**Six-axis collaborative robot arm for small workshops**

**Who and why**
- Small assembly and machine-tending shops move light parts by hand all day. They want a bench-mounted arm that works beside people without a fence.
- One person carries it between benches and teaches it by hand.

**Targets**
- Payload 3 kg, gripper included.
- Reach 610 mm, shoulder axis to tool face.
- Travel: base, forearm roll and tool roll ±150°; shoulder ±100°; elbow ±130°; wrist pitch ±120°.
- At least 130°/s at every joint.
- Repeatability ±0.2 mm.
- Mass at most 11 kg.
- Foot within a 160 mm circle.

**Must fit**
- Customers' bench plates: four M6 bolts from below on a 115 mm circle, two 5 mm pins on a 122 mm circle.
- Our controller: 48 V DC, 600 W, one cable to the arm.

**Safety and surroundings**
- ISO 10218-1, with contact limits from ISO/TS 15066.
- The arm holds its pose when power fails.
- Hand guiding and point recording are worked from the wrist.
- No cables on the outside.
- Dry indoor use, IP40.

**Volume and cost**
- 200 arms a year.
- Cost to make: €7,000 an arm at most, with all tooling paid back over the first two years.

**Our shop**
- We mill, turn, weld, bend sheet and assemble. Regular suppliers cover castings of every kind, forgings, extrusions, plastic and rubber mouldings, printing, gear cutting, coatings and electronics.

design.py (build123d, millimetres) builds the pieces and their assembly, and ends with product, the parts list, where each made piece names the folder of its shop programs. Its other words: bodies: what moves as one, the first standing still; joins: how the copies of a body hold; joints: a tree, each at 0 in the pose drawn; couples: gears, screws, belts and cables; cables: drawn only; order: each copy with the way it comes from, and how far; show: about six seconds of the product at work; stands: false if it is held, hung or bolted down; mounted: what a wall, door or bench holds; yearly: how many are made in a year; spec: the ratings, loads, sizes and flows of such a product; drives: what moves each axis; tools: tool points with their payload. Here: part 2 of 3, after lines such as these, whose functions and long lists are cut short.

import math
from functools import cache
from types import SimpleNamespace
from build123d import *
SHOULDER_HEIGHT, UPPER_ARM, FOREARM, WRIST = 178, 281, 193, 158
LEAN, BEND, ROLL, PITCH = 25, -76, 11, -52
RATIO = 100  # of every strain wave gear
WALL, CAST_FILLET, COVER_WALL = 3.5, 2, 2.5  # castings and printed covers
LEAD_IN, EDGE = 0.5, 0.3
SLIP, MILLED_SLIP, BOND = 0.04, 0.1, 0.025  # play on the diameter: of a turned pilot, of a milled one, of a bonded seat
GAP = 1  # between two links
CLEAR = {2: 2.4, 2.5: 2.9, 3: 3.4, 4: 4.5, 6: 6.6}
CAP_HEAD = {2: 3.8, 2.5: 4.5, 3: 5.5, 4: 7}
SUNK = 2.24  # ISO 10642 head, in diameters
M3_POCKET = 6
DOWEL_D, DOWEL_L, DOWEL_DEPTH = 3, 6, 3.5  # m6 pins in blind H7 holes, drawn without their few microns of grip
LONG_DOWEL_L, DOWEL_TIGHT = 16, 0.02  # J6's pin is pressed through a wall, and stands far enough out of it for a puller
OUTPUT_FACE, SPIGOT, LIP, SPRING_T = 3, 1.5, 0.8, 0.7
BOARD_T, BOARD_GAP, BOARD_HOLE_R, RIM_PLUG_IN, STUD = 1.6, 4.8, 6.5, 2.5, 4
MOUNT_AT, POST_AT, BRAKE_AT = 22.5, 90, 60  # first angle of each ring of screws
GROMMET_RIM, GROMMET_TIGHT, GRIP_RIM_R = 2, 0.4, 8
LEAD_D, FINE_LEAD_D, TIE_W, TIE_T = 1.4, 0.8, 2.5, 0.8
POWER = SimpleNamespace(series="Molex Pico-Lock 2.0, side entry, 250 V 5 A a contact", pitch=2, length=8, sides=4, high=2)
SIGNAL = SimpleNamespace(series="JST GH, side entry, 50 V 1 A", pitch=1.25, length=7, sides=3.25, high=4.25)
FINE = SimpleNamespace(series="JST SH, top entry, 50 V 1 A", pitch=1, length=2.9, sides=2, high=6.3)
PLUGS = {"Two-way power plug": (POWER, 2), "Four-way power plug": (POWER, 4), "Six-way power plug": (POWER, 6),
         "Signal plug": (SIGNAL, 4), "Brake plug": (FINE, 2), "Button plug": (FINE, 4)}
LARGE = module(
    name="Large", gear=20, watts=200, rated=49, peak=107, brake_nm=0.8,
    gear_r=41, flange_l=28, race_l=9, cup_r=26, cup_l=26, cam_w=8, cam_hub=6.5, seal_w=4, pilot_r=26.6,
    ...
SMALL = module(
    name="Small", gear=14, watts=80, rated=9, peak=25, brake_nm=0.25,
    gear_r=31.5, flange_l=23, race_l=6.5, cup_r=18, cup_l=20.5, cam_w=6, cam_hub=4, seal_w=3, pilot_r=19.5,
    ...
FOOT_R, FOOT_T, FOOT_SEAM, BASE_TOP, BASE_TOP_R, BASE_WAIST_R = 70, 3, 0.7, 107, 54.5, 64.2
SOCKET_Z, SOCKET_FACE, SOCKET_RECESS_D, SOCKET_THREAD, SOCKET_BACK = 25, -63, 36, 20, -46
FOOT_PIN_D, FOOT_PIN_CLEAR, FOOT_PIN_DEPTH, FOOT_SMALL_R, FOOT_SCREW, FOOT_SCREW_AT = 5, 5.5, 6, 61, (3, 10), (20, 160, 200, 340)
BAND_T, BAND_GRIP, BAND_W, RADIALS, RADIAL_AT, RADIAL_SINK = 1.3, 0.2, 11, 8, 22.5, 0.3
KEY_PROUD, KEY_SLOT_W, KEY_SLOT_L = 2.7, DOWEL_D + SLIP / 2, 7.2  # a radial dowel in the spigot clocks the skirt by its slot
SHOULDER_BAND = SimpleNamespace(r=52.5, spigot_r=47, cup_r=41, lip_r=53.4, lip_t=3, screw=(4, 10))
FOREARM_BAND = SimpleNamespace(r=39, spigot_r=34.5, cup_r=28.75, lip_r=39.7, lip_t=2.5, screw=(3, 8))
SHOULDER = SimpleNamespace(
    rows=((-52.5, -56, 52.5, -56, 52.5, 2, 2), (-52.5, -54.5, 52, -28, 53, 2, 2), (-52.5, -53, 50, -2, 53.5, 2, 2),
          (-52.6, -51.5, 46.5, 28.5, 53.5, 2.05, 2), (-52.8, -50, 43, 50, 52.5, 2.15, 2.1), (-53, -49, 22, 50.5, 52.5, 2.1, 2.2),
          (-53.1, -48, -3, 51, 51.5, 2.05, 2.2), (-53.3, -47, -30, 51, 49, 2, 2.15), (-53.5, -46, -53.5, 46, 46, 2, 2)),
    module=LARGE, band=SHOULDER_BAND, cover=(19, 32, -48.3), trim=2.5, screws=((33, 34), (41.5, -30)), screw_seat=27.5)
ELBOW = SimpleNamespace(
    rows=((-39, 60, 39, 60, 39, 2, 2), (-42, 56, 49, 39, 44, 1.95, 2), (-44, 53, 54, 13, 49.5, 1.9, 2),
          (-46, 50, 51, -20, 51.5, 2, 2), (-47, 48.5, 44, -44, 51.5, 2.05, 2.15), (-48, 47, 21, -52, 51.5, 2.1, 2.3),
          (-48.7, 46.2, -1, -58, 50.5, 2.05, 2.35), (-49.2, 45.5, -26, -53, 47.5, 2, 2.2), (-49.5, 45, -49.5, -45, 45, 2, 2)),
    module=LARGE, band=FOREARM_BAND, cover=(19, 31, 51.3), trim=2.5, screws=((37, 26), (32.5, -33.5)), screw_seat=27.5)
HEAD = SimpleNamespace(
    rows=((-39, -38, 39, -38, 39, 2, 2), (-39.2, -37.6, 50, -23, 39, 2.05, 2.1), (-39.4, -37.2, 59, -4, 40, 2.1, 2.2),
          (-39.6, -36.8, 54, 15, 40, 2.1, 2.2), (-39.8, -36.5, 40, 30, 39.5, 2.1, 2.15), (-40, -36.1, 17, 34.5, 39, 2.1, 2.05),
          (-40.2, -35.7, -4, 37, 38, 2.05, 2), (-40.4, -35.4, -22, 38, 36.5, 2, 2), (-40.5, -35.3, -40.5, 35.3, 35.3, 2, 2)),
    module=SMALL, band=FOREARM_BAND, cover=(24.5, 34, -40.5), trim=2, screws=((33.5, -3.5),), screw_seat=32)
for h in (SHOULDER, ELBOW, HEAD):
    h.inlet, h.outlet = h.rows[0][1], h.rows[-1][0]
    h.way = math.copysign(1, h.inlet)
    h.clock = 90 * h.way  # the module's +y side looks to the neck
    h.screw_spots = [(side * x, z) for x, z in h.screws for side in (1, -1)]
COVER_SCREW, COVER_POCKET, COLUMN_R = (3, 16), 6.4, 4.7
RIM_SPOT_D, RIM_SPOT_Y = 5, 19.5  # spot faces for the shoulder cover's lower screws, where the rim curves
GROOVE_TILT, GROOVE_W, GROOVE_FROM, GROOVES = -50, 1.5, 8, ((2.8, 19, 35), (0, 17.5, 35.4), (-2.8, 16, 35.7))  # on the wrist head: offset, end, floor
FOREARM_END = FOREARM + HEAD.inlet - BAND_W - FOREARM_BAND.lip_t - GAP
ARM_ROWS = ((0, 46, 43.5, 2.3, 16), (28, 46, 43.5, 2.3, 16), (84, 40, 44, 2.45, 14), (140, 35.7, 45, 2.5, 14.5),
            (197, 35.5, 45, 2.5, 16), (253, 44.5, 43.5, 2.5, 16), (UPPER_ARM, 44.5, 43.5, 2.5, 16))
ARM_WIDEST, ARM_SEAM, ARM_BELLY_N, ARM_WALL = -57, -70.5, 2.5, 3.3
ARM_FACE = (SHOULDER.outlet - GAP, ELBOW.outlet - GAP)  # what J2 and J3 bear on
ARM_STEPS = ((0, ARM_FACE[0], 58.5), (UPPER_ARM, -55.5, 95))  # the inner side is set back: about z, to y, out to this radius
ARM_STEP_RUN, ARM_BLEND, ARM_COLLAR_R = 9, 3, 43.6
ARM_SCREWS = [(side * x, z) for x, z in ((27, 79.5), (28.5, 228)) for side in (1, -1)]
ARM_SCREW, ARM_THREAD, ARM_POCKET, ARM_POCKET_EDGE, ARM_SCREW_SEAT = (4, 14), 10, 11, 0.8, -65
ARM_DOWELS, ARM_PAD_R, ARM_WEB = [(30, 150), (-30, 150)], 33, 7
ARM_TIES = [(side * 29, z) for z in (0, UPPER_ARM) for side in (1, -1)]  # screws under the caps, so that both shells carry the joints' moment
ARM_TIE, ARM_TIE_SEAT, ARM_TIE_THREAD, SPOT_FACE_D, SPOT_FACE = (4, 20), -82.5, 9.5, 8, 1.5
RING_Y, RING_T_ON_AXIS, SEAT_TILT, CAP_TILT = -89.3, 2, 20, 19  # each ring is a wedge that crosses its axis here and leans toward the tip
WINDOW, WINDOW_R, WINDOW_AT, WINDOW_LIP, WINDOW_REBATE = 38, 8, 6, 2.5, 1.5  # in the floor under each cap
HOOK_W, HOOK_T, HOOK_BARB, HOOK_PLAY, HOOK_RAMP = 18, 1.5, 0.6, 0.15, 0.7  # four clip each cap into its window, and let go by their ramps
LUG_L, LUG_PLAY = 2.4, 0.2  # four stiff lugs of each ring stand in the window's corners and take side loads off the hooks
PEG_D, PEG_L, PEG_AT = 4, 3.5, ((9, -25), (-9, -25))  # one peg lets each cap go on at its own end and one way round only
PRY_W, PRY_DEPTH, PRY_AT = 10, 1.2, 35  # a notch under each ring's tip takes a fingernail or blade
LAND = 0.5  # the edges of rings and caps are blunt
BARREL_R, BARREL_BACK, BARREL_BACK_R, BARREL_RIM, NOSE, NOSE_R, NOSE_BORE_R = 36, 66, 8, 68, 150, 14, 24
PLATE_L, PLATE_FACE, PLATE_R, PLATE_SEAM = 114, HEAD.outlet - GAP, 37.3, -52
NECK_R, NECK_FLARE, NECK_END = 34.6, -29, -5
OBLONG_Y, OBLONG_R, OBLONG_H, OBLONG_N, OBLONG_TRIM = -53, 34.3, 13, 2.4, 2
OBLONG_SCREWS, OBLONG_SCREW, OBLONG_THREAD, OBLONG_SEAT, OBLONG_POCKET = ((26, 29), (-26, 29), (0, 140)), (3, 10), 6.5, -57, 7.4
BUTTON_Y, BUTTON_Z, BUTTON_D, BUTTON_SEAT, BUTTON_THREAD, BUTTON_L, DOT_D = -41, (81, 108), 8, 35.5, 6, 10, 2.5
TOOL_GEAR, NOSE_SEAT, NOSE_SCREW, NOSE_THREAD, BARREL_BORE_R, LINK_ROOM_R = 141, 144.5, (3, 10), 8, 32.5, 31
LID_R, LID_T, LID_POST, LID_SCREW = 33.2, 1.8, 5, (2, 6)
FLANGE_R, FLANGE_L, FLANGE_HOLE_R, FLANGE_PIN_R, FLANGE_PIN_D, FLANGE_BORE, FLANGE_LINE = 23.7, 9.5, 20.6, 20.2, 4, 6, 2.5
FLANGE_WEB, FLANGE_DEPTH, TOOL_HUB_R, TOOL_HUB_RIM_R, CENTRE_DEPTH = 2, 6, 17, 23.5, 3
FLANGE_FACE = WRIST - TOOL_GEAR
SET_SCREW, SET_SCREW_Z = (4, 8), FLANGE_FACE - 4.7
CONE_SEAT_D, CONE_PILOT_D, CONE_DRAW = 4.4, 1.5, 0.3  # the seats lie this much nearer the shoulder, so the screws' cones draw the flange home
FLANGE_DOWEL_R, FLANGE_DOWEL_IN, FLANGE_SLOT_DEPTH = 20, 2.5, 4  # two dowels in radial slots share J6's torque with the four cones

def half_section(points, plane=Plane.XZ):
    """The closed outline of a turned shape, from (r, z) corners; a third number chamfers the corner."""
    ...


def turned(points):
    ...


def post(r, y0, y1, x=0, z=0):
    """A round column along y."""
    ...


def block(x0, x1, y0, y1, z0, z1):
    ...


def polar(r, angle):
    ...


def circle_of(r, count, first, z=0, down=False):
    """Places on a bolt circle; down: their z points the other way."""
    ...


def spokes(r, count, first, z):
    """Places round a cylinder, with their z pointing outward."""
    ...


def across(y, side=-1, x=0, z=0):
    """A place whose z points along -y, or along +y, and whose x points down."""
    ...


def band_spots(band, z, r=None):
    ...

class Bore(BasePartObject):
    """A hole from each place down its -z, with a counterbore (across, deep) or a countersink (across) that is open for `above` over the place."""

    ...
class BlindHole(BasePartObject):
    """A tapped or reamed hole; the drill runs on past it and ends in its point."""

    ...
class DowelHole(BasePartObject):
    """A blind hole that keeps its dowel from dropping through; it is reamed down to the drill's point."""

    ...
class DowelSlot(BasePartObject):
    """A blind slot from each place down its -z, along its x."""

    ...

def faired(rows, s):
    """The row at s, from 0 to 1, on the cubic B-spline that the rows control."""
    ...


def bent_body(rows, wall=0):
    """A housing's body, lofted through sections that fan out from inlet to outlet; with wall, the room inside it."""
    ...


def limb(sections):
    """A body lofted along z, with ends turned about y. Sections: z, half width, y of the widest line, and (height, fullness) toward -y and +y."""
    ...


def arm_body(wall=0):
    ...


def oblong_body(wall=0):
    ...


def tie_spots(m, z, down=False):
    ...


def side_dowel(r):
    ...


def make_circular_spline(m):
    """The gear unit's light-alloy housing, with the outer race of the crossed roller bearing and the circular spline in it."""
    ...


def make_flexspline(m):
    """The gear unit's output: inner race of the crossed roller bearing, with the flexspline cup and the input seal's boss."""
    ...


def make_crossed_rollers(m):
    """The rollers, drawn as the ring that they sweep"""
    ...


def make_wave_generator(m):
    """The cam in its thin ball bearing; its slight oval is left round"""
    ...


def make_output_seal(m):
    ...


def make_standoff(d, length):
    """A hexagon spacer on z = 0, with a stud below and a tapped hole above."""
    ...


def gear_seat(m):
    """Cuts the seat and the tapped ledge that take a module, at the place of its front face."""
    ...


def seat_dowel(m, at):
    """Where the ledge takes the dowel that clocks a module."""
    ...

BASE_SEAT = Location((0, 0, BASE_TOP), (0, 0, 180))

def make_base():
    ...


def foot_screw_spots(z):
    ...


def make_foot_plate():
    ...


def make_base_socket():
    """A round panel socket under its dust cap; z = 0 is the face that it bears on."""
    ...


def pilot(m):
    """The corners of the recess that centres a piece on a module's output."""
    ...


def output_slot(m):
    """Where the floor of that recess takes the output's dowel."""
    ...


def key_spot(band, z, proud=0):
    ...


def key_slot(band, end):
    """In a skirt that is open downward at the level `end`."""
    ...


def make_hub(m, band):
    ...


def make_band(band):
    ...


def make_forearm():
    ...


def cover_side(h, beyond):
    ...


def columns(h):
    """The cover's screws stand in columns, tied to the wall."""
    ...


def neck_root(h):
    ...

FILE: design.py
def housing_room(h, wall=WALL):
    """Inside the wall, but for the columns, the neck's floor, and the sleeve and ledge that hold the module."""
    m = h.module
    ledge_back, throat, floor = h.outlet - m.ledge_back, h.way * m.gear_r * 0.6, h.inlet - h.way * neck_root(h)
    neck = [block(-70, 70, -70, 70, floor, h.inlet + h.way * 5)]
    ledge = [post(m.gear_r + WALL, h.outlet - 5, ledge_back), block(-70, 70, h.outlet - 5, ledge_back, throat, -h.way * 70)]
    room = bent_body(h.rows, wall)
    for solid, axis, level in ((neck, Axis.Z, floor), (ledge, Axis.Y, ledge_back)):
        room = room.cut(*solid).solids().sort_by(SortBy.VOLUME)[-1]
        room = room.fillet(CAST_FILLET, room.edges().filter_by(GeomType.BSPLINE).filter_by_position(axis, level - 0.01, level + 0.01))
    return room.cut(*columns(h))


def neck_profile(h):
    """The elbow's spigot for the forearm, or a skirt that goes over a hub; and the bore in it."""
    band, end = h.band, h.inlet + h.way * BAND_W
    outer_r, inner_r = (band.spigot_r - MILLED_SLIP / 2, band.cup_r) if h is ELBOW else (band.r - BAND_T, band.spigot_r)
    floor = h.inlet - h.way * (neck_root(h) + 0.3)
    neck = [(0, h.inlet), (outer_r, h.inlet), (outer_r, end, EDGE), (0, end)]
    bore = [(0, floor), (inner_r, floor), (inner_r, end - h.way * LEAD_IN), (inner_r + 2 * LEAD_IN, end + h.way * LEAD_IN), (0, end + h.way * LEAD_IN)]
    return neck, bore


def module_seat(h):
    return across(h.outlet) * Rot(0, 0, h.clock)


def rim_spots():
    return [across(RIM_SPOT_Y, 1, x, z) for x, z in SHOULDER.screw_spots if z < 0]


def make_housing(h):
    m, band, (neck, bore) = h.module, h.band, neck_profile(h)
    with BuildPart() as housing:
        add(bent_body(h.rows))
        add(housing_room(h), mode=Mode.SUBTRACT)
        add(cover_side(h, -h.trim / 2), mode=Mode.SUBTRACT)
        revolve(half_section(neck), Axis.Z)
        revolve(half_section(bore), Axis.Z, mode=Mode.SUBTRACT)
        with Locations(across(h.outlet)):
            add(gear_seat(m), mode=Mode.SUBTRACT)
            with Locations(circle_of(m.mount_r, 8, MOUNT_AT, m.flange_back)):
                Bore(m.mount_screw[0], m.ledge + 1)
        with Locations(seat_dowel(m, module_seat(h))):
            DowelHole()
        with Locations([across(h.screw_seat, 1, x, z) for x, z in h.screw_spots]):
            BlindHole(COVER_SCREW[0], COVER_SCREW[1] + 1.5)
        if h is SHOULDER:
            with Locations(rim_spots()):
                Bore(RIM_SPOT_D, 0, above=5)
        if h is ELBOW:
            with Locations(band_spots(band, h.inlet + BAND_W / 2, band.spigot_r)):
                Bore(band.screw[0], band.spigot_r - band.cup_r + 0.5)
            with Locations(key_spot(band, h.inlet + BAND_W / 2)):
                DowelHole()
        else:
            with Locations(band_spots(band, h.inlet - BAND_W / 2)):
                Bore(CLEAR[band.screw[0]], 5, countersink=SUNK * band.screw[0])
            add(key_slot(band, h.inlet - BAND_W), mode=Mode.SUBTRACT)
        for x, end, floor in GROOVES * (h is HEAD):
            with BuildSketch(Plane(Rot(0, GROOVE_TILT, 0)).offset(floor)):
                with Locations((x, (GROOVE_FROM + end) / 2)):
                    SlotOverall(end - GROOVE_FROM, GROOVE_W, rotation=90)
            extrude(amount=4, mode=Mode.SUBTRACT)
    return housing.part


def make_cover(h):
    with BuildPart() as cover:
        add(bent_body(h.rows))
        add(cover_side(h, h.trim / 2), mode=Mode.INTERSECT)
        add(bent_body(h.rows, COVER_WALL).cut(*columns(h)), mode=Mode.SUBTRACT)
        with Locations([across(h.screw_seat, 1, x, z) for x, z in h.screw_spots]):
            Bore(CLEAR[COVER_SCREW[0]], 12, counterbore=(COVER_POCKET, 0), above=30)
    return cover.part


def make_trim(h):
    with BuildPart() as trim:
        add(bent_body(h.rows))
        add(cover_side(h, -h.trim / 2), mode=Mode.INTERSECT)
        add(cover_side(h, h.trim / 2), mode=Mode.SUBTRACT)
        add(bent_body(h.rows, WALL).cut(*columns(h)), mode=Mode.SUBTRACT)
        with Locations([across(h.screw_seat, 1, x, z) for x, z in h.screw_spots]):
            Bore(CLEAR[COVER_SCREW[0]], 12)
    return trim.part


# ================================================================ upper arm
ARM_ENDS = ((0, -1), (UPPER_ARM, 1))  # each axis, and the way to its tip


def step_back(z, y, r, wall=0):
    """What is taken off the arm's inner side about a joint, so that it clears the housing."""
    top, r, y = -39, r + wall, y - wall
    with BuildSketch(Plane.XY.offset(z)) as section:
        with BuildLine():
            rise = Spline((r - 1, y), (r + ARM_STEP_RUN, top), tangents=((1, 0), (1, 0.45)), tangent_scalars=(0.7, 0.7))
            Polyline(rise @ 1, (r + ARM_STEP_RUN, 0), (0, 0), (0, y), rise @ 0)
        make_face()
    return Solid.revolve(section.sketch.face(), 360, Axis((0, 0, z), (0, 1, 0)))


def tapered_post(r, y0, y1, x, z):
    """A boss with 3 degrees of draft, of radius r at its tip y0."""
    return Solid.make_cone(r, r + abs(y1 - y0) * math.tan(math.radians(3)), abs(y1 - y0), Plane((x, y0, z), z_dir=(0, y1 - y0, 0)))


@cache
def inner_shell_body():
    with BuildPart() as body:
        add(arm_body())
        add([step_back(*step) for step in ARM_STEPS], mode=Mode.SUBTRACT)
        rims = [edge for edge in body.edges().filter_by(GeomType.BSPLINE) if edge.bounding_box().min.Y > ARM_WIDEST and abs((edge @ 0.3).X) > 1]
        fillet(rims, ARM_BLEND)
        add(tapered_post(ARM_COLLAR_R, ARM_FACE[1], ARM_STEPS[1][1] - ARM_BLEND - 1, 0, UPPER_ARM))
    return body.part


@cache
def inner_shell_room():
    """A trough that opens toward the seam, round the pads for the joints' screws and the bosses."""
    sections = []
    for z, half, high, n, deep in (faired(ARM_ROWS, k / 12) for k in range(13)):
        at_seam = half * (1 - ((ARM_WIDEST - ARM_SEAM) / high) ** n) ** (1 / n)
        sections.append((z, at_seam - WALL, ARM_SEAM - 5, (10, 2), (ARM_WIDEST + deep - WALL - ARM_SEAM + 5, 4)))
    solid = [step_back(*step, wall=WALL) for step in ARM_STEPS]
    solid += [tapered_post(ARM_PAD_R, arm_pad(k) - SPOT_FACE, -50, 0, z) for k, (z, _) in enumerate(ARM_ENDS)]
    solid += [tapered_post(ARM_POCKET / 2 + 2.5, ARM_SEAM - 10, -40, x, z) for x, z in ARM_SCREWS]
    solid += [tapered_post(4, ARM_SEAM - 10, -40, x, z) for x, z in ARM_DOWELS + ARM_TIES]
    return limb(sections).cut(*solid)


def arm_pad(end):
    """The level that the screws of J2 (0) or J3 (1) bear on."""
    return ARM_FACE[end] + GAP - OUTPUT_FACE - ARM_WEB


def output_mount(m, web):
    """Cuts the pilot recess and the cable's hole of a link that is screwed to a module's output."""
    top = OUTPUT_FACE + web
    return turned([(0, GAP - 1), (m.output_r + EDGE, GAP - 1), (m.output_r + EDGE, GAP), (m.output_r, GAP + EDGE), (m.output_r, OUTPUT_FACE),
                   (m.cable_hole_r, OUTPUT_FACE), (m.cable_hole_r, top - 1), (m.cable_hole_r + 2, top + 1), (0, top + 1)])


def make_inner_shell():
    m = LARGE
    with BuildPart() as shell:
        add(inner_shell_body())
        add(block(-60, 60, ARM_SEAM, -120, -60, UPPER_ARM + 60), mode=Mode.SUBTRACT)
        add(inner_shell_room(), mode=Mode.SUBTRACT)
        for k, (z, _) in enumerate(ARM_ENDS):
            with Locations(across(ARM_FACE[k] + GAP, z=z)):
                add(output_mount(m, ARM_WEB), mode=Mode.SUBTRACT)
                with Locations(circle_of(m.output_bolt_r, 8, MOUNT_AT, OUTPUT_FACE + ARM_WEB)):
                    Bore(CLEAR[ARM_SCREW[0]], ARM_WEB + 0.5, counterbore=(SPOT_FACE_D, 0), above=SPOT_FACE + 1)
                with Locations((0, 0, OUTPUT_FACE + ARM_WEB)):
                    Bore(2 * m.cable_hole_r, 1, counterbore=(2 * (m.cable_hole_r + GROMMET_RIM + 1), 0), above=SPOT_FACE + 1)
                with Locations(output_slot(m)):
                    DowelSlot()
        with Locations([across(ARM_SEAM, -1, x, z) for x, z in ARM_TIES]):
            BlindHole(ARM_TIE[0], ARM_TIE_THREAD)
        with Locations([across(ARM_SCREW_SEAT, 1, x, z) for x, z in ARM_SCREWS]):
            Bore(CLEAR[ARM_SCREW[0]], 7, counterbore=(ARM_POCKET, 0), above=30)
        with Locations([across(ARM_STEPS[1][1], 1, x, z) for x, z in ARM_SCREWS[2:]]):
            Bore(ARM_POCKET, 2, countersink=ARM_POCKET + 2 * ARM_POCKET_EDGE)
        with Locations([across(ARM_SEAM, -1, x, z) for x, z in ARM_DOWELS]):
            BlindHole(DOWEL_D, DOWEL_L / 2, tapped=False)
    return shell.part


def ring_face(end, tilt, beyond):
    z, tip = ARM_ENDS[end]
    along, out = polar(1, tilt)
    return Plane((0, RING_Y, z), x_dir=(tip, 0, 0), z_dir=(0, -along, tip * out)).offset(beyond)


def seat_plane(end):
    """What a ring lies on, from the middle of its window; z points outward, y toward the arm's tip."""
    plane = ring_face(end, SEAT_TILT, -RING_T_ON_AXIS / 2)
    return Plane(plane.from_local_coords((0, WINDOW_AT)), x_dir=plane.x_dir, z_dir=plane.z_dir)


def cap_plane(end):
    return ring_face(end, CAP_TILT, RING_T_ON_AXIS / 2)


def peg_spot(end):
    return seat_plane(end).location * Pos(*PEG_AT[end])


def outside_of(plane):
    return plane.location * block(-70, 70, -70, 70, 0, 50)


@cache
def outer_shell_room():
    solid = [tapered_post(r, ARM_SEAM + 10, -105, x, z) for r, spots in ((5.5, ARM_SCREWS), (4, ARM_DOWELS), (5, ARM_TIES)) for x, z in spots]
    return arm_body(ARM_WALL).cut(*solid, *[outside_of(seat_plane(end).offset(-WALL)) for end in (0, 1)])


def shell_slot():
    """The first dowel locates the outer shell, and the second clocks it."""
    return across(ARM_SEAM, 1, *ARM_DOWELS[1]) * Rot(0, 0, 90)


def make_outer_shell():
    seats = [seat_plane(end) for end in (0, 1)]
    with BuildPart() as shell:
        add(arm_body())
        add([block(-60, 60, ARM_SEAM, 0, -60, UPPER_ARM + 60), *map(outside_of, seats)], mode=Mode.SUBTRACT)
        add(outer_shell_room(), mode=Mode.SUBTRACT)
        for grown, level, depth in ((0, 0, WALL), (WINDOW_REBATE, -WINDOW_LIP, WALL - WINDOW_LIP + 0.5)):
            with BuildSketch(*[seat.offset(level) for seat in seats]):
                RectangleRounded(WINDOW + 2 * grown, WINDOW + 2 * grown, WINDOW_R + grown)
            extrude(amount=-depth, mode=Mode.SUBTRACT)
        with BuildSketch(*seats):
            with Locations((0, PRY_AT + 10)):
                SlotOverall(20, PRY_W, rotation=90)
        extrude(amount=-PRY_DEPTH, mode=Mode.SUBTRACT)
        with Locations([peg_spot(end) for end in (0, 1)]):
            Bore(PEG_D + 2 * LUG_PLAY, WALL + 0.5)
        with Locations([across(ARM_SEAM, 1, x, z) for x, z in ARM_SCREWS]):
            BlindHole(ARM_SCREW[0], ARM_THREAD)
        with Locations([across(ARM_TIE_SEAT, -1, x, z) for x, z in ARM_TIES]):
            Bore(CLEAR[ARM_TIE[0]], ARM_SEAM - ARM_TIE_SEAT + 0.5, counterbore=(CAP_HEAD[ARM_TIE[0]] + 0.5, 0), above=10)
        with Locations(across(ARM_SEAM, 1, *ARM_DOWELS[0])):
            BlindHole(DOWEL_D, DOWEL_L / 2 + 0.5, tapped=False)
        with Locations(shell_slot()):
            DowelSlot(DOWEL_L / 2 + 0.5)
    return shell.part


def make_cap_ring(end):
    with BuildPart() as ring:
        add(arm_body())
        add(outside_of(seat_plane(end).offset(LAND)), mode=Mode.INTERSECT)
        extrude(ring.faces().filter_by(GeomType.PLANE)[0], amount=LAND, dir=-seat_plane(end).z_dir)
        add(outside_of(cap_plane(end).offset(-LAND)), mode=Mode.SUBTRACT)
        with BuildSketch(seat_plane(end)):
            RectangleRounded(WINDOW - 2 * LUG_PLAY, WINDOW - 2 * LUG_PLAY, WINDOW_R - LUG_PLAY)
        extrude(amount=-LUG_L)
        with BuildSketch(seat_plane(end).offset(-LUG_L)):
            Circle(WINDOW / 2)
            with PolarLocations(0, 2, angular_range=180):
                Rectangle(WINDOW + 2 * (HOOK_BARB + LUG_PLAY), HOOK_W + 2 * LUG_PLAY)
        extrude(amount=LUG_L + 5, mode=Mode.SUBTRACT)
        with Locations(peg_spot(end)):
            add(turned([(0, 0.5), (PEG_D / 2, 0.5), (PEG_D / 2, -PEG_L, LEAD_IN), (0, -PEG_L)]))
    return ring.part


def make_cap(end):
    back, crest, tip = WINDOW / 2 - HOOK_PLAY, -WINDOW_LIP - HOOK_RAMP, -WINDOW_LIP - 3.2
    section = half_section([(back - HOOK_T, 20), (back, 20), (back, -WINDOW_LIP + HOOK_PLAY), (WINDOW / 2 + HOOK_BARB, crest), (WINDOW / 2 + HOOK_BARB, crest - 0.4),
                            (back - 0.3, tip), (back - HOOK_T, tip)], Plane.XZ.offset(-HOOK_W / 2))
    hook = Solid.extrude(section.face(), (0, -HOOK_W, 0))
    with BuildPart() as cap:
        add(arm_body())
        add(outside_of(cap_plane(end)), mode=Mode.INTERSECT)
        extrude(cap.faces().filter_by(GeomType.PLANE)[0], amount=LAND, dir=-cap_plane(end).z_dir)
        add(arm_body(COVER_WALL), mode=Mode.SUBTRACT)
        add([seat_plane(end).location * Rot(0, 0, 90 * k) * hook & arm_body(COVER_WALL / 2) for k in range(4)])
    return cap.part


# ================================================================ wrist link
def oblong(section, back=True):
    """A section in x and y, run along the side plate and turned round its front end, and round its back end too."""
    face = section.face()
    parts = [Solid.extrude(face, (0, 0, PLATE_L)), Solid.extrude(face.mirror(Plane.YZ), (0, 0, PLATE_L))]
    parts.append(Solid.revolve(face.moved(Pos(0, 0, PLATE_L)), 180, Axis((0, 0, PLATE_L), (0, -1, 0))))
    return parts[0].fuse(*parts[1:], *[Solid.revolve(face, 180, Axis.Y)] * back)


def neck_flare():
    return Edge.make_tangent_arc((NECK_R, NECK_FLARE), (0, -1), (PLATE_R, PLATE_FACE))


@cache
def link_body():
    with BuildSketch(Plane.XZ) as barrel:
        Polygon((0, BARREL_BACK), (BARREL_R, BARREL_BACK), (BARREL_R, NOSE), (0, NOSE), align=None)
        fillet(barrel.vertices().sort_by_distance((BARREL_R, BARREL_BACK))[0], BARREL_BACK_R)
        fillet(barrel.vertices().sort_by_distance((BARREL_R, NOSE))[0], NOSE_R)
    with BuildSketch() as plate:
        with BuildLine():
            side = ThreePointArc((PLATE_R, PLATE_FACE), (PLATE_R - 0.8, (PLATE_FACE + PLATE_SEAM) / 2), (OBLONG_R, PLATE_SEAM))
            Polyline(side @ 1, (0, PLATE_SEAM), (0, PLATE_FACE), side @ 0)
        make_face()
    with BuildSketch() as neck:
        with BuildLine():
            add(flare := neck_flare())
            Polyline(flare @ 1, (0, PLATE_FACE), (0, NECK_END), (NECK_R, NECK_END), flare @ 0)
        make_face()
    with BuildPart() as body:
        revolve(barrel.sketch, Axis.Z)
        add(oblong(neck.sketch, back=False))
        split(bisect_by=Plane.XY.offset(BARREL_RIM), keep=Keep.TOP)
        add(oblong(plate.sketch))
    return body.part


@cache
def link_room():
    """The barrel's bore, the window beside it, and the tray under the oblong cover."""
    floor, gear_back = PLATE_FACE + GAP - OUTPUT_FACE - SMALL.output_web, TOOL_GEAR + SMALL.flange_back
    with BuildPart() as room:
        with BuildSketch(Plane.XZ.offset(-floor)):
            with Locations((0, PLATE_L / 2)):
                SlotCenterToCenter(PLATE_L, 2 * LINK_ROOM_R, rotation=90)
        extrude(amount=15)
        with BuildSketch(Plane.XZ.offset(12)):
            with Locations((0, (BARREL_RIM + WALL + gear_back) / 2)):
                RectangleRounded(2 * LINK_ROOM_R - 2, gear_back - BARREL_RIM - WALL, 5)
        extrude(amount=40)
        with BuildSketch(Plane.XZ.offset(BARREL_R + 1)):
            with Locations((0, PLATE_L)):
                Circle(LINK_ROOM_R - 3)
        extrude(amount=15)
        with BuildSketch(Plane.XZ.offset(BARREL_R)):
            for x, z in OBLONG_SCREWS:
                with Locations((x + math.copysign(5, x), z) if x else (x, z + 5)):
                    SlotCenterToCenter(10, 2 * COLUMN_R, rotation=0 if x else 90)
        extrude(amount=30, mode=Mode.SUBTRACT)
        revolve(half_section([(0, BARREL_BACK), (BARREL_BORE_R, BARREL_BACK), (BARREL_BORE_R, gear_back + 2), (SMALL.gear_r - 2, gear_back + 4), (SMALL.gear_r - 2, gear_back + 6), (0, gear_back + 6)]), Axis.Z)
    return room.part


def button_spots(side=1, x=BUTTON_SEAT):
    return [Location((side * x, BUTTON_Y, z), (0, side * 90, 0)) for z in BUTTON_Z]


TOOL_SEAT = Location((0, 0, TOOL_GEAR), (0, 0, 180))


def make_wrist_link():
    m = SMALL
    with BuildPart() as link:
        add(link_body())
        add(link_room(), mode=Mode.SUBTRACT)
        revolve(half_section([(0, TOOL_GEAR + m.flange_back), (m.gear_r, TOOL_GEAR + m.flange_back), (m.gear_r, TOOL_GEAR), (NOSE_BORE_R, TOOL_GEAR), (NOSE_BORE_R, NOSE + 1), (0, NOSE + 1)]), Axis.Z, mode=Mode.SUBTRACT)
        with Locations(circle_of(m.mount_r, 8, 0, NOSE_SEAT)):
            Bore(CLEAR[NOSE_SCREW[0]], 4, counterbore=(M3_POCKET, 0), above=10)
        with Locations(across(HEAD.outlet)):
            add(output_mount(m, m.output_web), mode=Mode.SUBTRACT)
            with Locations(circle_of(m.output_bolt_r, 8, MOUNT_AT, OUTPUT_FACE + m.output_web)):
                Bore(CLEAR[m.output_screw[0]], m.output_web + 0.5)
            with Locations(output_slot(m)):
                DowelSlot()
        with Locations(TOOL_SEAT * side_dowel(BARREL_R + 1)):
            Bore(DOWEL_D - DOWEL_TIGHT, BARREL_R + 2 - m.gear_r)
        with Locations([across(PLATE_SEAM, -1, x, z) for x, z in OBLONG_SCREWS]):
            BlindHole(OBLONG_SCREW[0], OBLONG_THREAD)
        with Locations(button_spots()):
            Bore(BUTTON_THREAD, 9, counterbore=(BUTTON_D + 0.4, 0), above=4)
        with Locations(button_spots(-1)):
            Bore(DOT_D, 0.5, above=4)
    return link.part


def oblong_room(wall):
    ties = [block(x, math.copysign(45, x), -40, -80, z - COLUMN_R, z + COLUMN_R) if x else block(-COLUMN_R, COLUMN_R, -40, -80, z, z + 20) for x, z in OBLONG_SCREWS]
    return oblong_body(wall).cut(*[post(COLUMN_R, -40, -80, x, z).fuse(tie) for (x, z), tie in zip(OBLONG_SCREWS, ties)])


def make_oblong_cover():
    with BuildPart() as cover:
        add(oblong_body())
        add([block(-50, 50, PLATE_SEAM - OBLONG_TRIM, 0, -50, 150), oblong_room(COVER_WALL)], mode=Mode.SUBTRACT)
        with Locations([across(OBLONG_SEAT, -1, x, z) for x, z in OBLONG_SCREWS]):
            Bore(CLEAR[OBLONG_SCREW[0]], 6, counterbore=(OBLONG_POCKET, 0), above=12)
    return cover.part


def make_oblong_trim():
    with BuildPart() as trim:
        with BuildSketch(Plane.XZ.offset(-PLATE_SEAM)):
            with Locations((0, PLATE_L / 2)):
                SlotCenterToCenter(PLATE_L, 2 * OBLONG_R, rotation=90)
                SlotCenterToCenter(PLATE_L, 2 * LINK_ROOM_R, rotation=90, mode=Mode.SUBTRACT)
            with Locations(OBLONG_SCREWS):
                Circle(COLUMN_R + 1.5)
                Circle(CLEAR[OBLONG_SCREW[0]] / 2, mode=Mode.SUBTRACT)
        extrude(amount=OBLONG_TRIM)
    return trim.part


def make_barrel_lid():
    """In J6's frame; it closes the barrel's back and is screwed to posts on the drive board."""
    rim, post_top = BARREL_RIM - TOOL_GEAR, SMALL.board_top - LID_POST
    with BuildPart() as lid:
        revolve(half_section([(0, rim - LID_T), (LID_R - 2 * LID_T, rim - LID_T), (LID_R, rim - 0.6), (LID_R, rim), (BARREL_BORE_R - 0.8, rim), (BARREL_BORE_R - 0.8, post_top, EDGE), (0, post_top)]), Axis.Z)
        with Locations(circle_of(SMALL.post_r, 3, POST_AT, rim - LID_T + 0.1, down=True)):
            Bore(CLEAR[LID_SCREW[0]], 5, countersink=SUNK * LID_SCREW[0])
    return lid.part


def make_button():
    with BuildPart() as button:
        revolve(half_section([(0, -BUTTON_L), (BUTTON_THREAD / 2, -BUTTON_L, LEAD_IN), (BUTTON_THREAD / 2, 0), (BUTTON_D / 2, 0), (BUTTON_D / 2, 2.4, 0.4), (2.6, 2.4), (2.6, 2.9, 0.3), (0, 2.9)]), Axis.Z)
    return button.part


def tool_hub_profile():
    """It is solid in the middle, and shuts J6's output tube."""
    spigot_r, shoulder, top = TOOL_HUB_R - SLIP / 2, FLANGE_FACE - FLANGE_L, FLANGE_FACE - FLANGE_WEB - 0.1
    return [(0, OUTPUT_FACE), *pilot(SMALL)[1:], (TOOL_HUB_RIM_R, GAP, EDGE), (TOOL_HUB_RIM_R, shoulder, EDGE), (spigot_r, shoulder), (spigot_r, top, EDGE),
            (FLANGE_BORE / 2, top, EDGE), (FLANGE_BORE / 2, top - CENTRE_DEPTH), (0, top - CENTRE_DEPTH)]


def flange_dowels(z=0):
    return circle_of(FLANGE_DOWEL_R, 2, 90, FLANGE_FACE - FLANGE_L + z)


def flange_slots():
    return [spot * Rot(180, 0, 90) for spot in flange_dowels()]


def set_screw_spots(r, z=0):
    return spokes(r, 4, 45, SET_SCREW_Z + z)


def make_tool_hub():
    m = SMALL
    with BuildPart() as hub:
        revolve(half_section(tool_hub_profile()), Axis.Z)
        with Locations(circle_of(m.output_bolt_r, 8, MOUNT_AT, OUTPUT_FACE + m.output_web)):
            Bore(CLEAR[m.output_screw[0]], m.output_web + 0.5, counterbore=(M3_POCKET, 0), above=10)
        with Locations(output_slot(m)):
            DowelSlot()
        with Locations(flange_dowels()):
            BlindHole(DOWEL_D, FLANGE_DOWEL_IN, tapped=False)
        with Locations(set_screw_spots(TOOL_HUB_R, -CONE_DRAW)):
            Bore(CONE_PILOT_D, CONE_SEAT_D / 2 + 0.5, countersink=CONE_SEAT_D)
    return hub.part

def tool_flange_profile():
    back, line = FLANGE_FACE - FLANGE_L, FLANGE_FACE - FLANGE_LINE
    return [(FLANGE_BORE / 2, FLANGE_FACE, EDGE), (FLANGE_R - 0.25, FLANGE_FACE, EDGE), (FLANGE_R - 0.25, line), (FLANGE_R, line - 0.25), (FLANGE_R, back, EDGE),
            (TOOL_HUB_R, back, LEAD_IN), (TOOL_HUB_R, FLANGE_FACE - FLANGE_WEB), (FLANGE_BORE / 2, FLANGE_FACE - FLANGE_WEB)]


def make_tool_flange():
    with BuildPart() as flange:
        revolve(half_section(tool_flange_profile()), Axis.Z)
        with Locations(circle_of(FLANGE_HOLE_R, 8, MOUNT_AT, FLANGE_FACE)):
            BlindHole(3, FLANGE_DEPTH)
        with Locations(circle_of(FLANGE_PIN_R, 2, 0, FLANGE_FACE)):
            BlindHole(FLANGE_PIN_D, FLANGE_DEPTH - 1, tapped=False)
        with Locations(flange_slots()):
            DowelSlot(FLANGE_SLOT_DEPTH)
        with Locations(set_screw_spots(FLANGE_R)):
            Bore(SET_SCREW[0], FLANGE_R - TOOL_HUB_R + 0.5)
    return flange.part


# ================================================================ standard parts
def make_screw(d, length, sunk=False):
    """ISO 4762, or ISO 10642 if sunk."""
    head = [(d / 2, -(SUNK - 1) * d / 2), (SUNK * d / 2, 0), (0, 0)] if sunk else [(d / 2, 0), (CAP_HEAD[d] / 2, 0), (CAP_HEAD[d] / 2, d, d / 10), (0, d)]
    with BuildPart() as screw:
        revolve(half_section([(0, -length), (d / 2, -length, d / 10), *head]), Axis.Z)
        with BuildSketch(Plane.XY.offset(0 if sunk else d)):
            RegularPolygon((0.65 if sunk else 0.78) * d / 2, 6, major_radius=False)
        extrude(amount=-0.45 * d, mode=Mode.SUBTRACT)
    return screw.part


def make_set_screw(d, length):
    """ISO 4027, with a 90 degree cone point; its socket end lies on z = 0."""
    with BuildPart() as screw:
        revolve(half_section([(0, -length), (d / 20, -length), (d / 2, 0.45 * d - length), (d / 2, 0, d / 10), (0, 0)]), Axis.Z)
        with BuildSketch():
            RegularPolygon(d / 4, 6, major_radius=False)
        extrude(amount=-0.6 * d, mode=Mode.SUBTRACT)
    return screw.part


def make_dowel(length):
    with BuildPart() as dowel:
        revolve(half_section([(0, 0), (DOWEL_D / 2, 0, EDGE), (DOWEL_D / 2, length, EDGE), (0, length)]), Axis.Z)
    return dowel.part


# ================================================================ where everything goes, and in what order
J1 = Location((0, 0, SHOULDER_HEIGHT))
J2 = J1 * Rot(0, LEAN, 0)
J3 = J2 * Location((0, 0, UPPER_ARM), (0, BEND, 0))
J4 = J3 * Location((0, 0, FOREARM), (0, 0, ROLL))
J5 = J4 * Rot(0, PITCH, 0)
FLOOR, OVER = Location(), Rot(180, 0, 0)
UP, DOWN, NEAR, FAR = (0, 0, 1), (0, 0, -1), (0, -1, 0), (0, 1, 0)

# Each joint: its module, the place of the gear's front face, the link that holds the module, the link on its output, range and speed.
# J5 ends where the barrel's back comes up to the forearm.
AXES = {
    "J1": (LARGE, BASE_SEAT, "base", "shoulder", 175, 150),
    "J2": (LARGE, J1 * module_seat(SHOULDER), "shoulder", "upper arm", 120, 150),
    "J3": (LARGE, J3 * module_seat(ELBOW), "forearm", "upper arm", 150, 180),
    "J4": (SMALL, J3 * Pos(0, 0, FOREARM_END), "forearm", "wrist head", 175, 180),
    "J5": (SMALL, J4 * module_seat(HEAD), "wrist head", "wrist link", 120, 180),
    "J6": (SMALL, J5 * TOOL_SEAT, "wrist link", "flange", 175, 180),
}
OUTPUT = {"J1": Pos(0, 0, BASE_TOP), "J2": J2 * across(SHOULDER.outlet), "J3": J2 * across(ELBOW.outlet, z=UPPER_ARM),
          "J4": J4 * Pos(0, 0, FOREARM_END - FOREARM), "J5": J5 * across(HEAD.outlet), "J6": J5 * Location((0, 0, TOOL_GEAR), (0, 0, -90))}
places, standoffs, joins, couples, drives, bodies = {}, {}, [], [], [], {"base": []}


def point(frame, *xyz):
    return [round(v, 3) for v in (frame * Pos(*xyz)).position]


def heading(frame, way):
    return [round(v, 5) for v in (frame * Pos(way)).position - frame.position]


def fit(piece, body, frame, spots=(FLOOR,)):
    """Places copies of a piece on a body, and gives their names."""
    before = len(places.setdefault(piece, []))
    places[piece] += [frame * spot for spot in spots]
    names = [f"{piece}-{k + 1}" for k in range(before, len(places[piece]))]
    bodies.setdefault(body, []).extend(names)
    return names


def put(names, frame=None, way=UP, travel=40):
    return {"put": names, "from": heading(frame, way), "travel": travel} if frame else {"put": names}


def join(first, second, how):
    joins.extend([a, b, how] for a in first for b in second)


def screw_name(size, sunk=False):
    return f"{'Countersunk' if sunk else 'Cap'} screw M{size[0]}x{size[1]}"


def screws(size, body, frame, spots, sunk=False):
    """The step that drives a set of parallel screws."""
    return put(fit(screw_name(size, sunk), body, frame, spots), frame * spots[0], UP, size[1] + 8)


def on_board(m):
    return Pos(0, 0, m.board) * OVER


def plug_place(m, use):
    """In the module's frame: a side-entry plug on the board's top, or a top-entry plug under its rim."""
    if use in m.plugs:
        _, x, y, way = m.plugs[use]
        return on_board(m) * Location((x, y, BOARD_T), (0, 0, way))
    return Rot(0, 0, -m.rim_plugs[use][1]) * Pos(m.board_r - RIM_PLUG_IN, 0, m.board)


def joint_module(joint):
    """Builds one joint module on the bench, as a group. Both bearings are pressed on the loose shaft, and the output's dowel into the
    loose gear, whose cup is open to the anvil. Cam and brake hub are pressed on while the shaft's other end can be backed."""
    m, at, fixed, output, _, speed = AXES[joint]
    rotor, out = f"{joint} rotor", OUTPUT[joint]

    def part(piece, body=fixed, spots=(FLOOR,), frame=at):
        return fit(f"{m.name} {piece}", body, frame, spots)

    def bearing(size, inside, outside, z):
        return [*fit(f"Bearing {size} inner ring", inside, at * Pos(0, 0, z)), *fit(f"Bearing {size} outer ring", outside, at * Pos(0, 0, z))]

    housing, stator, plate, spring = part("motor housing"), part("stator"), part("rear plate"), part("wave spring")
    shaft, magnet, shaft_seal = part("rotor shaft", rotor), part("rotor magnet", rotor), part("shaft seal", fixed, [Pos(0, 0, m.nose)])
    front, rear = (bearing(m.bearing, rotor, fixed, z) for z in (m.seat_back, m.journal_back))
    spline, rollers, seal, cam = part("circular spline"), part("crossed rollers"), part("output seal"), part("wave generator", rotor)
    flex, tube, output_code = (part(piece, output, frame=out) for piece in ("flexspline", "output tube", "output code ring"))
    input_seal = part("input seal", output, [Pos(0, 0, m.race_end) * OVER], out)
    brake, disc, brake_hub, encoder_hub = part("brake"), part("brake disc", rotor), part("brake hub", rotor), part("encoder hub", rotor)
    motor_code, steady = fit("Motor code ring", rotor, at * Pos(0, 0, m.code_seat)), bearing(m.tube_bearing, output, rotor, m.tube_bearing_back)
    board = part("drive board", fixed, [on_board(m)])
    plugs, rim_plugs = ([fit(piece, fixed, at * plug_place(m, use))[0] for use, (piece, *_) in listed.items()] for listed in (m.plugs, m.rim_plugs))
    posts = circle_of(m.post_r, 3, POST_AT, m.board_top, down=True)
    standoffs[joint] = part("standoff", fixed, circle_of(m.post_r, 3, POST_AT, m.plate_back, down=True))
    join(housing, stator + front[1:], "glue")
    join(housing, shaft_seal, "press")
    join(plate, rear[1:], "glue")
    join(shaft, magnet + encoder_hub, "glue")
    join(shaft, front[:1] + rear[:1] + cam + brake_hub, "press")
    join(encoder_hub, motor_code + steady[1:], "glue")
    join(tube, flex + steady[:1] + output_code, "glue")
    join(board, plugs + rim_plugs, "solder")
    couples.append({"follows": rotor, "drive": joint, "ratio": RATIO if joint == "J3" else -RATIO, "between": cam + flex, "unit": True})
    drives.append({"joint": joint, "by": stator + magnet, "rated": m.rated, "peak": m.peak, "speed": speed, "brake": True})
    steps = [
        put(housing), put(shaft_seal, at, UP, 10), put(stator, at, DOWN),
        {"group": rotor, "steps": [put(shaft), put(front, at, UP), put(magnet, at, DOWN), put(rear, at, DOWN)]}, put([f"@{rotor}"], at, DOWN, 70),
        put(cam, at, UP, 30),
        {"group": f"{joint} plate", "steps": [put(plate), put(spring, at, UP, 15)]}, put([f"@{joint} plate"], at, DOWN),
        put(brake_hub, at, DOWN, 15),
        {"group": f"{joint} gear", "steps": [put(spline + rollers + flex + seal + input_seal), dowel(flex, output, out * Pos(m.dowel_r, 0, OUTPUT_FACE - DOWEL_L + 2.5))]},
        put([f"@{joint} gear"], at, UP, 35),
        screws(m.tie_screw, fixed, at, tie_spots(m, m.plate_back, down=True)),
        put(tube, at, UP, 90),
        put(standoffs[joint], at, DOWN, 15),
        put(brake + disc, at, DOWN, 25),
        screws(m.brake_screw, fixed, at, circle_of(m.brake_screw_r, 3, BRAKE_AT, m.brake_back + m.brake_sink, down=True)),
        {"group": f"{joint} encoder", "steps": [put(encoder_hub), put(steady, at, DOWN, 10), put(motor_code, at, DOWN, 10)]}, put([f"@{joint} encoder"], at, DOWN, 15),
        put(output_code, at, DOWN, 10),
        {"group": f"{joint} board", "steps": [put(board), put(plugs, at, DOWN, 10), put(rim_plugs, at, UP, 10)]}, put([f"@{joint} board"], at, DOWN, 15)]
    if joint == "J6":
        steps.append(put(fit("Lid post", fixed, at, posts), at, DOWN, 10))
    else:
        grip = part("cable grip", fixed, [on_board(m)])
        join(board, grip, "press")
        steps += [screws(m.board_screw, fixed, at, posts), put(grip, at, DOWN, 10), dowel(spline, fixed, seat_dowel(m, at)[0] * OVER * Pos(0, 0, -DOWEL_L / 2))]
    return {"group": joint, "steps": steps}


def dowel(held_in, body, at, piece="Dowel"):
    pin = fit(piece, body, at)
    join(held_in, pin, "press")
    return put(pin, at, UP, 12)


def mounted(joint):
    """The steps that build a module, slide it into its seat and screw it to the ledge."""
    m, at, fixed = AXES[joint][:3]
    return [joint_module(joint), put([f"@{joint}"], at, UP, 100), screws(m.mount_screw, fixed, at, circle_of(m.mount_r, 8, MOUNT_AT, -m.mount_sink))]


def tied(joint):
    m, at, fixed = AXES[joint][:3]
    tie = fit(f"{m.name} cable tie", fixed, at * Pos(0, 0, m.plate_back - 1.5))
    join(tie, standoffs[joint][:1], "tie")
    return {"put": tie, "in_place": "tied"}


def set_screws():
    """Each cone touches the far flank of its seat."""
    spots = set_screw_spots(TOOL_HUB_R - CONE_SEAT_D / 2 + CONE_DRAW + SET_SCREW[0] / 20 + SET_SCREW[1])
    return [put(fit("Set screw", "flange", OUTPUT["J6"], [spot]), OUTPUT["J6"] * spot, UP, 12) for spot in spots]


def output_screws(joint, size=None, web=None):
    m, body = AXES[joint][0], AXES[joint][3]
    return screws(size or m.output_screw, body, OUTPUT[joint], circle_of(m.output_bolt_r, 8, MOUNT_AT, OUTPUT_FACE + (web or m.output_web)))


def grommet(joint, held_in, web=None):
    m, body = AXES[joint][0], AXES[joint][3]
    plug = fit(f"{'Long' if web else m.name} grommet", body, OUTPUT[joint] * Pos(0, 0, OUTPUT_FACE + (web or m.output_web)))
    join([f"{held_in}-1"], plug, "press")
    return put(plug, OUTPUT[joint], UP, 10)


def keyed(h, spigot, body, frame):
    return dowel([f"{spigot}-1"], body, frame * key_spot(h.band, h.inlet + h.way * BAND_W / 2, KEY_PROUD - DOWEL_L)[0])


def banded(h, piece, body, frame):
    """The radial screws of a housing's neck, and the band that is stretched over them."""
    middle = h.inlet + h.way * BAND_W / 2
    return [*[screws(h.band.screw, body, frame, [spot], sunk=True) for spot in band_spots(h.band, middle)],
            {"put": fit(piece, body, frame * Pos(0, 0, middle - BAND_W / 2)), "in_place": "opened"}]


def covered(h, name, body, frame):
    return [put(fit(f"{name} trim", body, frame), frame, FAR, 60), put(fit(f"{name} cover", body, frame), frame, FAR, 60),
            screws(COVER_SCREW, body, frame, [across(h.screw_seat, 1, x, z) for x, z in h.screw_spots])]


def capped(end, name):
    cap, ring, frame = fit(f"{name} cap", "upper arm", J2), fit(f"{name} ring", "upper arm", J2), J2 * seat_plane(end).location
    join(cap, ring, "glue")
    join(cap, ["Arm outer shell-1"], "snap")
    return [{"group": f"{name} cap", "steps": [put(cap), put(ring, frame, DOWN, 15)]}, put([f"@{name} cap"], frame, UP, 15)]


TOOL, FLANGE = AXES["J6"][1], OUTPUT["J6"]
order = [
    put(fit("Base", "base", FLOOR)),
    *mounted("J1"),
    put(fit("Base socket", "base", across(SOCKET_FACE, z=SOCKET_Z)), FLOOR, NEAR),
    put(fit("Foot plate", "base", FLOOR), FLOOR, DOWN, 10),
    screws(FOOT_SCREW, "base", FLOOR, foot_screw_spots(0.1), sunk=True),
    put(fit("Shoulder hub", "shoulder", OUTPUT["J1"]), J1, UP, 20),
    output_screws("J1"),
    grommet("J1", "Shoulder hub"),
    keyed(SHOULDER, "Shoulder hub", "shoulder", J1),
    put(fit("Shoulder housing", "shoulder", J1), J1, UP, 30),
    *banded(SHOULDER, "Shoulder band", "shoulder", J1),
    *mounted("J2"),
    tied("J2"),
    put(inner_shell := fit("Arm inner shell", "upper arm", J2), J2, NEAR, 30),
    output_screws("J2", ARM_SCREW, ARM_WEB),
    grommet("J2", "Arm inner shell", ARM_WEB),
    {"group": "elbow", "steps": [put(fit("Elbow housing", "forearm", J3)), *mounted("J3")]},
    put(["@elbow"], J3, FAR, 30),
    output_screws("J3", ARM_SCREW, ARM_WEB),
    grommet("J3", "Arm inner shell", ARM_WEB),
    *[dowel(inner_shell, "upper arm", J2 * across(ARM_SEAM + DOWEL_L / 2, -1, x, z)) for x, z in ARM_DOWELS],
    put(fit("Arm outer shell", "upper arm", J2), J2, NEAR, 30),
    screws(ARM_SCREW, "upper arm", J2, [across(ARM_SCREW_SEAT, 1, x, z) for x, z in ARM_SCREWS]),
    screws(ARM_TIE, "upper arm", J2, [across(ARM_TIE_SEAT, -1, x, z) for x, z in ARM_TIES]),
    keyed(ELBOW, "Elbow housing", "forearm", J3),
    {"group": "forearm", "steps": [put(fit("Forearm tube", "forearm", AXES["J4"][1])), *mounted("J4")]},
    put(["@forearm"], J3, UP, 30),
    *banded(ELBOW, "Forearm band", "forearm", J3),
    put(fit("Wrist hub", "wrist head", OUTPUT["J4"]), J4, UP, 20),
    output_screws("J4"),
    grommet("J4", "Wrist hub"),
    keyed(HEAD, "Wrist hub", "wrist head", J4),
    put(fit("Wrist head", "wrist head", J4), J4, UP, 30),
    *banded(HEAD, "Forearm band", "wrist head", J4),
    *mounted("J5"),
    tied("J5"),
    {"group": "wrist link", "steps": [
        put(link := fit("Wrist link", "wrist link", J5)),
        put(fit("Button", "wrist link", J5, button_spots()), J5, (1, 0, 0), 20),
        joint_module("J6"),
        put(["@J6"], TOOL, DOWN, 90),
        dowel(link, "wrist link", TOOL * side_dowel(SMALL.gear_r - DOWEL_L / 2), "Long dowel"),
        screws(NOSE_SCREW, "wrist link", J5, circle_of(SMALL.mount_r, 8, 0, NOSE_SEAT)),
        tied("J6"),
        put(fit("Barrel lid", "wrist link", TOOL), TOOL, DOWN, 15),
        screws(LID_SCREW, "wrist link", TOOL, circle_of(SMALL.post_r, 3, POST_AT, BARREL_RIM - TOOL_GEAR - LID_T + 0.1, down=True), sunk=True),
        put(tool_hub := fit("Tool hub", "flange", FLANGE), FLANGE, UP, 20),
        *[dowel(tool_hub, "flange", FLANGE * spot) for spot in flange_dowels(-FLANGE_DOWEL_IN)],
        output_screws("J6"),
        put(fit("Tool flange", "flange", FLANGE), FLANGE, UP, 20),
        *set_screws()]},
    put(["@wrist link"], J5, NEAR, 90),
    output_screws("J5"),
    grommet("J5", "Wrist link"),
    put(fit("Oblong trim", "wrist link", J5), J5, NEAR, 20),
    put(fit("Oblong cover", "wrist link", J5), J5, NEAR, 20),
    screws(OBLONG_SCREW, "wrist link", J5, [across(OBLONG_SEAT, -1, x, z) for x, z in OBLONG_SCREWS]),
    *capped(0, "Lower"),
    *capped(1, "Upper"),
    *covered(SHOULDER, "Shoulder", "shoulder", J1),
    *covered(ELBOW, "Elbow", "forearm", J3),
    *covered(HEAD, "Wrist", "wrist head", J4),
]


# ================================================================ harness
def corners(body, frame, *spots):
    return [(body, (frame * Pos(*spot)).position) for spot in spots]


def cable(d, colour, run):
    """A lead through corners, each rounded to a little over three diameters."""
    ways = [(b - a).normalized() for (_, a), (_, b) in zip(run, run[1:])]
    through = [(*run[0], ways[0])]
    for (body, spot), before, after in zip(run[1:], ways, ways[1:]):
        back = 3.1 * d * math.tan(math.radians(before.get_angle(after)) / 2)
        through += [(body, spot - before * back, before), (body, spot + after * back, after)] if back > 0.05 else [(body, spot, after)]
    through.append((*run[-1], ways[-1]))
    return {"d": d, "finish": f"{colour} plastic", "through": [[body, [round(v, 2) for v in spot], [round(v, 4) for v in way]] for body, spot, way in through]}


def beside(trunk, r, angle):
    """The corners of a lead that runs beside a trunk line, at that radius and angle from it."""
    ways = [(b - a).normalized() for (_, a), (_, b) in zip(trunk, trunk[1:])]
    square = next(ways[0].cross(way) for way in ways if ways[0].get_angle(way) > 1)
    side, run = Plane((0, 0, 0), x_dir=square, z_dir=ways[0]).from_local_coords(polar(r, angle)), []
    for (body, spot), before, after in zip(trunk, ways[:1] + ways, ways + ways[-1:]):
        mitre = side - before * (side.dot(before + after) / before.dot(before + after))
        run.append((body, spot + mitre))
        side = mitre - after * mitre.dot(after)
    return run


def contacts(kind, ways):
    return [(k - (ways - 1) / 2) * kind.pitch for k in range(ways)]


def plugged(joint, power, signal, ahead=3):
    """Each core of a power plug and each pair of a signal plug, from the mouth to a corner ahead of it."""
    m, at, fixed = AXES[joint][:3]
    rows = ((power, POWER, contacts(*PLUGS[m.plugs[power][0]])), (signal, SIGNAL, (-SIGNAL.pitch, SIGNAL.pitch)))
    return [corners(fixed, at * plug_place(m, use), (0, y, kind.high / 2), (ahead, y, kind.high / 2)) for use, kind, row in rows for y in row]


def down_the_tube(joint):
    """From the arch over a board's grip, through the output tube."""
    m, at, fixed, output = AXES[joint][:4]
    return corners(fixed, at, (0, 0, m.board_top - ARCH), (0, 0, m.board)) + corners(output, at, (0, 0, 0))


def past_the_tie(joint):
    """Along a module to the arch over its board's rim."""
    m, at, fixed = AXES[joint][:3]
    return corners(fixed, at, (0, m.tied_r, m.board_top - RIM_ARCH))


def bus(m, starts, trunk, ends):
    """One length of the bus: its leads run side by side along the trunk, and spread to their contacts at each end."""
    colours = ["red"] * (m.leads // 2 - 1) + ["black"] * (m.leads // 2 - 1) + ["yellow", "green"]
    return [cable(LEAD_D, colour, start + (beside(trunk, m.lay_r, m.lay_at + 360 * k / m.leads) if trunk else []) + end[::-1])
            for k, (colour, start, end) in enumerate(zip(colours, starts, ends))]


def module_leads(joint):
    """From the winding through the notches of rear plate and board; from the brake's side to the plug under the rim."""
    m, at, fixed = AXES[joint][:3]
    level, brake = m.board_top - POWER.high / 2, at * plug_place(m, "brake")
    motor = [corners(fixed, at, (math.sqrt((m.stator_r - 2.4) ** 2 - y * y), -y, m.stack_back - m.winding), (m.lead_r, -y, m.plate_back + 0.5),
                     (m.lead_r, -y, level), (m.plugs["motor"][1], -y, level)) for y in contacts(POWER, m.motor_ways)[:m.motor_leads]]
    coil = [corners(fixed, brake, (m.brake_r - m.board_r + RIM_PLUG_IN, y, FINE_TURN), (0, y, FINE_TURN), (0, y, FINE.high)) for y in contacts(*PLUGS["Brake plug"])]
    return [cable(LEAD_D, "white", run) for run in motor] + [cable(FINE_LEAD_D, "blue", run) for run in coil]


def button_leads():
    plug, back = TOOL * plug_place(SMALL, "buttons"), BUTTON_SEAT - BUTTON_L
    terminals = [(BUTTON_Y, z + way) for z in BUTTON_Z for way in (-1, 1)]
    return [cable(FINE_LEAD_D, "grey", corners("wrist link", plug, (0, y, FINE.high), (0, y, FINE_TURN), (8, y, FINE_TURN)) + corners("wrist link", J5, (back - 8, *end), (back, *end)))
            for y, end in zip(contacts(*PLUGS["Button plug"])[::-1], terminals)]


ARCH, RIM_ARCH, FINE_TURN, ARM_CABLE_Y, LINK_CABLE_Y, WINDOW_Z, NECK_CABLE_Y = 11, 3.8, 9, -77.5, -58, 107, 24.5
IN, OUT, WRIST_OUT = ("power in", "signal in"), ("power out", "signal out"), ("wrist", "signal in")
SOCKET_PINS = [corners("base", FLOOR, (x, SOCKET_BACK, SOCKET_Z), (x, SOCKET_BACK + 4, SOCKET_Z)) for x in (6, 4, 2, 0, -3, -6)]

# Three rails and CAN FD come from the controller through the base socket; all are safety extra-low voltage, so the arm has no protective earth.
# MOTOR, 48 V (3.8 A mean, capped at 9 A by the controller): feeds the six bridges only. Its contactor, its 10 A time-lag fuse and, on the arm's
#   side of both, its braking clamp are in the controller. J3's board passes it on to the wrist through a 5 A fuse.
# LOGIC, 48 V, 0.1 A, always on: each board makes 5 V and 3.3 V of it, behind a 0.5 A fuse, for controller, encoders and CAN.
# ENABLE, 48 V, 0.7 A, from the controller's two-channel safety relay: the only supply of the brake coils and of the 12 V gate drivers.
# Stop button: opens ENABLE and the contactor. A bridge can't feed ENABLE, so torque ends and all six brakes close, whatever the boards do.
# Freeing a person: the controller's hold-to-run button closes ENABLE alone, and the chosen joint's brake opens with MOTOR still cut.
#   In a power cut a battery in the controller feeds LOGIC, and ENABLE only while that button is held.
# Bus: loose fine-strand FEP cores, made up and tested with their plugs: socket > J1 > J2 > J3 with two 0.5 mm2 cores a pole (red, black),
#   > J4 > J5 > J6 with one; a yellow pair for LOGIC and ENABLE, a green pair for CAN. J6's board ends the bus with 120 ohms.
#   Each length is held by one board's grip and by the next module's tie or grip only, and twists freely over 110 to 490 mm between them.
# Motors: each on its own board's three-phase bridge, by the white 0.5 mm2 leads (large 5 A, 12 A peak, two a phase; small 2 A, 5 A peak).
# Brakes: 48 V coils, each on its board's low-side switch, by the blue leads. Encoders: two sensors on each board, facing the code rings.
# Buttons: hand guiding and record a point, by the grey leads to the button plug of J6's board.
# A twisted pair is drawn as one lead, and each lead without its slack
cables = [
    *bus(LARGE, SOCKET_PINS, [], plugged("J1", *IN, ahead=4)),
    *bus(LARGE, plugged("J1", *OUT), down_the_tube("J1") + corners("shoulder", J1, (0, 0, -LARGE.tied_r)) + past_the_tie("J2"), plugged("J2", *IN)),
    *bus(LARGE, plugged("J2", *OUT), down_the_tube("J2") + corners("upper arm", J2, (0, ARM_CABLE_Y, 0), (0, ARM_CABLE_Y, UPPER_ARM)) + down_the_tube("J3")[::-1], plugged("J3", *OUT)),
    *bus(SMALL, plugged("J3", *WRIST_OUT, ahead=10), corners("forearm", J3, (0, 34, 42), (0, NECK_CABLE_Y, 50), (0, NECK_CABLE_Y, 58)), plugged("J4", *IN, ahead=5.5)),
    *bus(SMALL, plugged("J4", *OUT), down_the_tube("J4") + corners("wrist head", J4, (0, 0, -SMALL.tied_r)) + past_the_tie("J5"), plugged("J5", *IN)),
    *bus(SMALL, plugged("J5", *OUT), down_the_tube("J5") + corners("wrist link", J5, (0, LINK_CABLE_Y, 0), (0, LINK_CABLE_Y, WINDOW_Z), (0, -SMALL.tied_r, WINDOW_Z)) + past_the_tie("J6"), plugged("J6", *IN)),
    *[lead for joint in AXES for lead in module_leads(joint)],
    *button_leads(),
]


def copies(piece, shape):
    return [place * shape for place in places[piece]]


if __name__ == "__main__":
    assembly = Compound(children=[
        *copies("Base", make_base()),  # Base
        *copies("Foot plate", make_foot_plate()),  # Foot plate
        *copies("Base socket", make_base_socket()),  # Base socket
        *copies("Shoulder hub", make_hub(LARGE, SHOULDER_BAND)),  # Shoulder hub
        *copies("Shoulder band", make_band(SHOULDER_BAND)),  # Shoulder band
        *copies("Shoulder housing", make_housing(SHOULDER)),  # Shoulder housing
        *copies("Shoulder trim", make_trim(SHOULDER)),  # Shoulder trim
        *copies("Shoulder cover", make_cover(SHOULDER)),  # Shoulder cover
        *copies("Arm inner shell", make_inner_shell()),  # Arm inner shell
        *copies("Arm outer shell", make_outer_shell()),  # Arm outer shell
        *copies("Lower ring", make_cap_ring(0)),  # Lower ring
        *copies("Lower cap", make_cap(0)),  # Lower cap
        *copies("Upper ring", make_cap_ring(1)),  # Upper ring
        *copies("Upper cap", make_cap(1)),  # Upper cap
        *copies("Elbow housing", make_housing(ELBOW)),  # Elbow housing
        *copies("Elbow trim", make_trim(ELBOW)),  # Elbow trim
        *copies("Elbow cover", make_cover(ELBOW)),  # Elbow cover
        *copies("Forearm band", make_band(FOREARM_BAND)),  # Forearm band
        *copies("Forearm tube", make_forearm()),  # Forearm tube
        *copies("Wrist hub", make_hub(SMALL, FOREARM_BAND)),  # Wrist hub
        *copies("Wrist head", make_housing(HEAD)),  # Wrist head
        *copies("Wrist trim", make_trim(HEAD)),  # Wrist trim
        *copies("Wrist cover", make_cover(HEAD)),  # Wrist cover
        *copies("Wrist link", make_wrist_link()),  # Wrist link
        *copies("Oblong trim", make_oblong_trim()),  # Oblong trim
        *copies("Oblong cover", make_oblong_cover()),  # Oblong cover
        *copies("Button", make_button()),  # Button
        *copies("Barrel lid", make_barrel_lid()),  # Barrel lid
        *copies("Lid post", make_standoff(LID_SCREW[0], LID_POST)),  # Lid post
        *copies("Tool hub", make_tool_hub()),  # Tool hub
        *copies("Tool flange", make_tool_flange()),  # Tool flange
        *copies("Large circular spline", make_circular_spline(LARGE)),  # Large circular spline
        *copies("Large crossed rollers", make_crossed_rollers(LARGE)),  # Large crossed rollers
        *copies("Large flexspline", make_flexspline(LARGE)),  # Large flexspline
        *copies("Large wave generator", make_wave_generator(LARGE)),  # Large wave generator
        *copies("Large output seal", make_output_seal(LARGE)),  # Large output seal
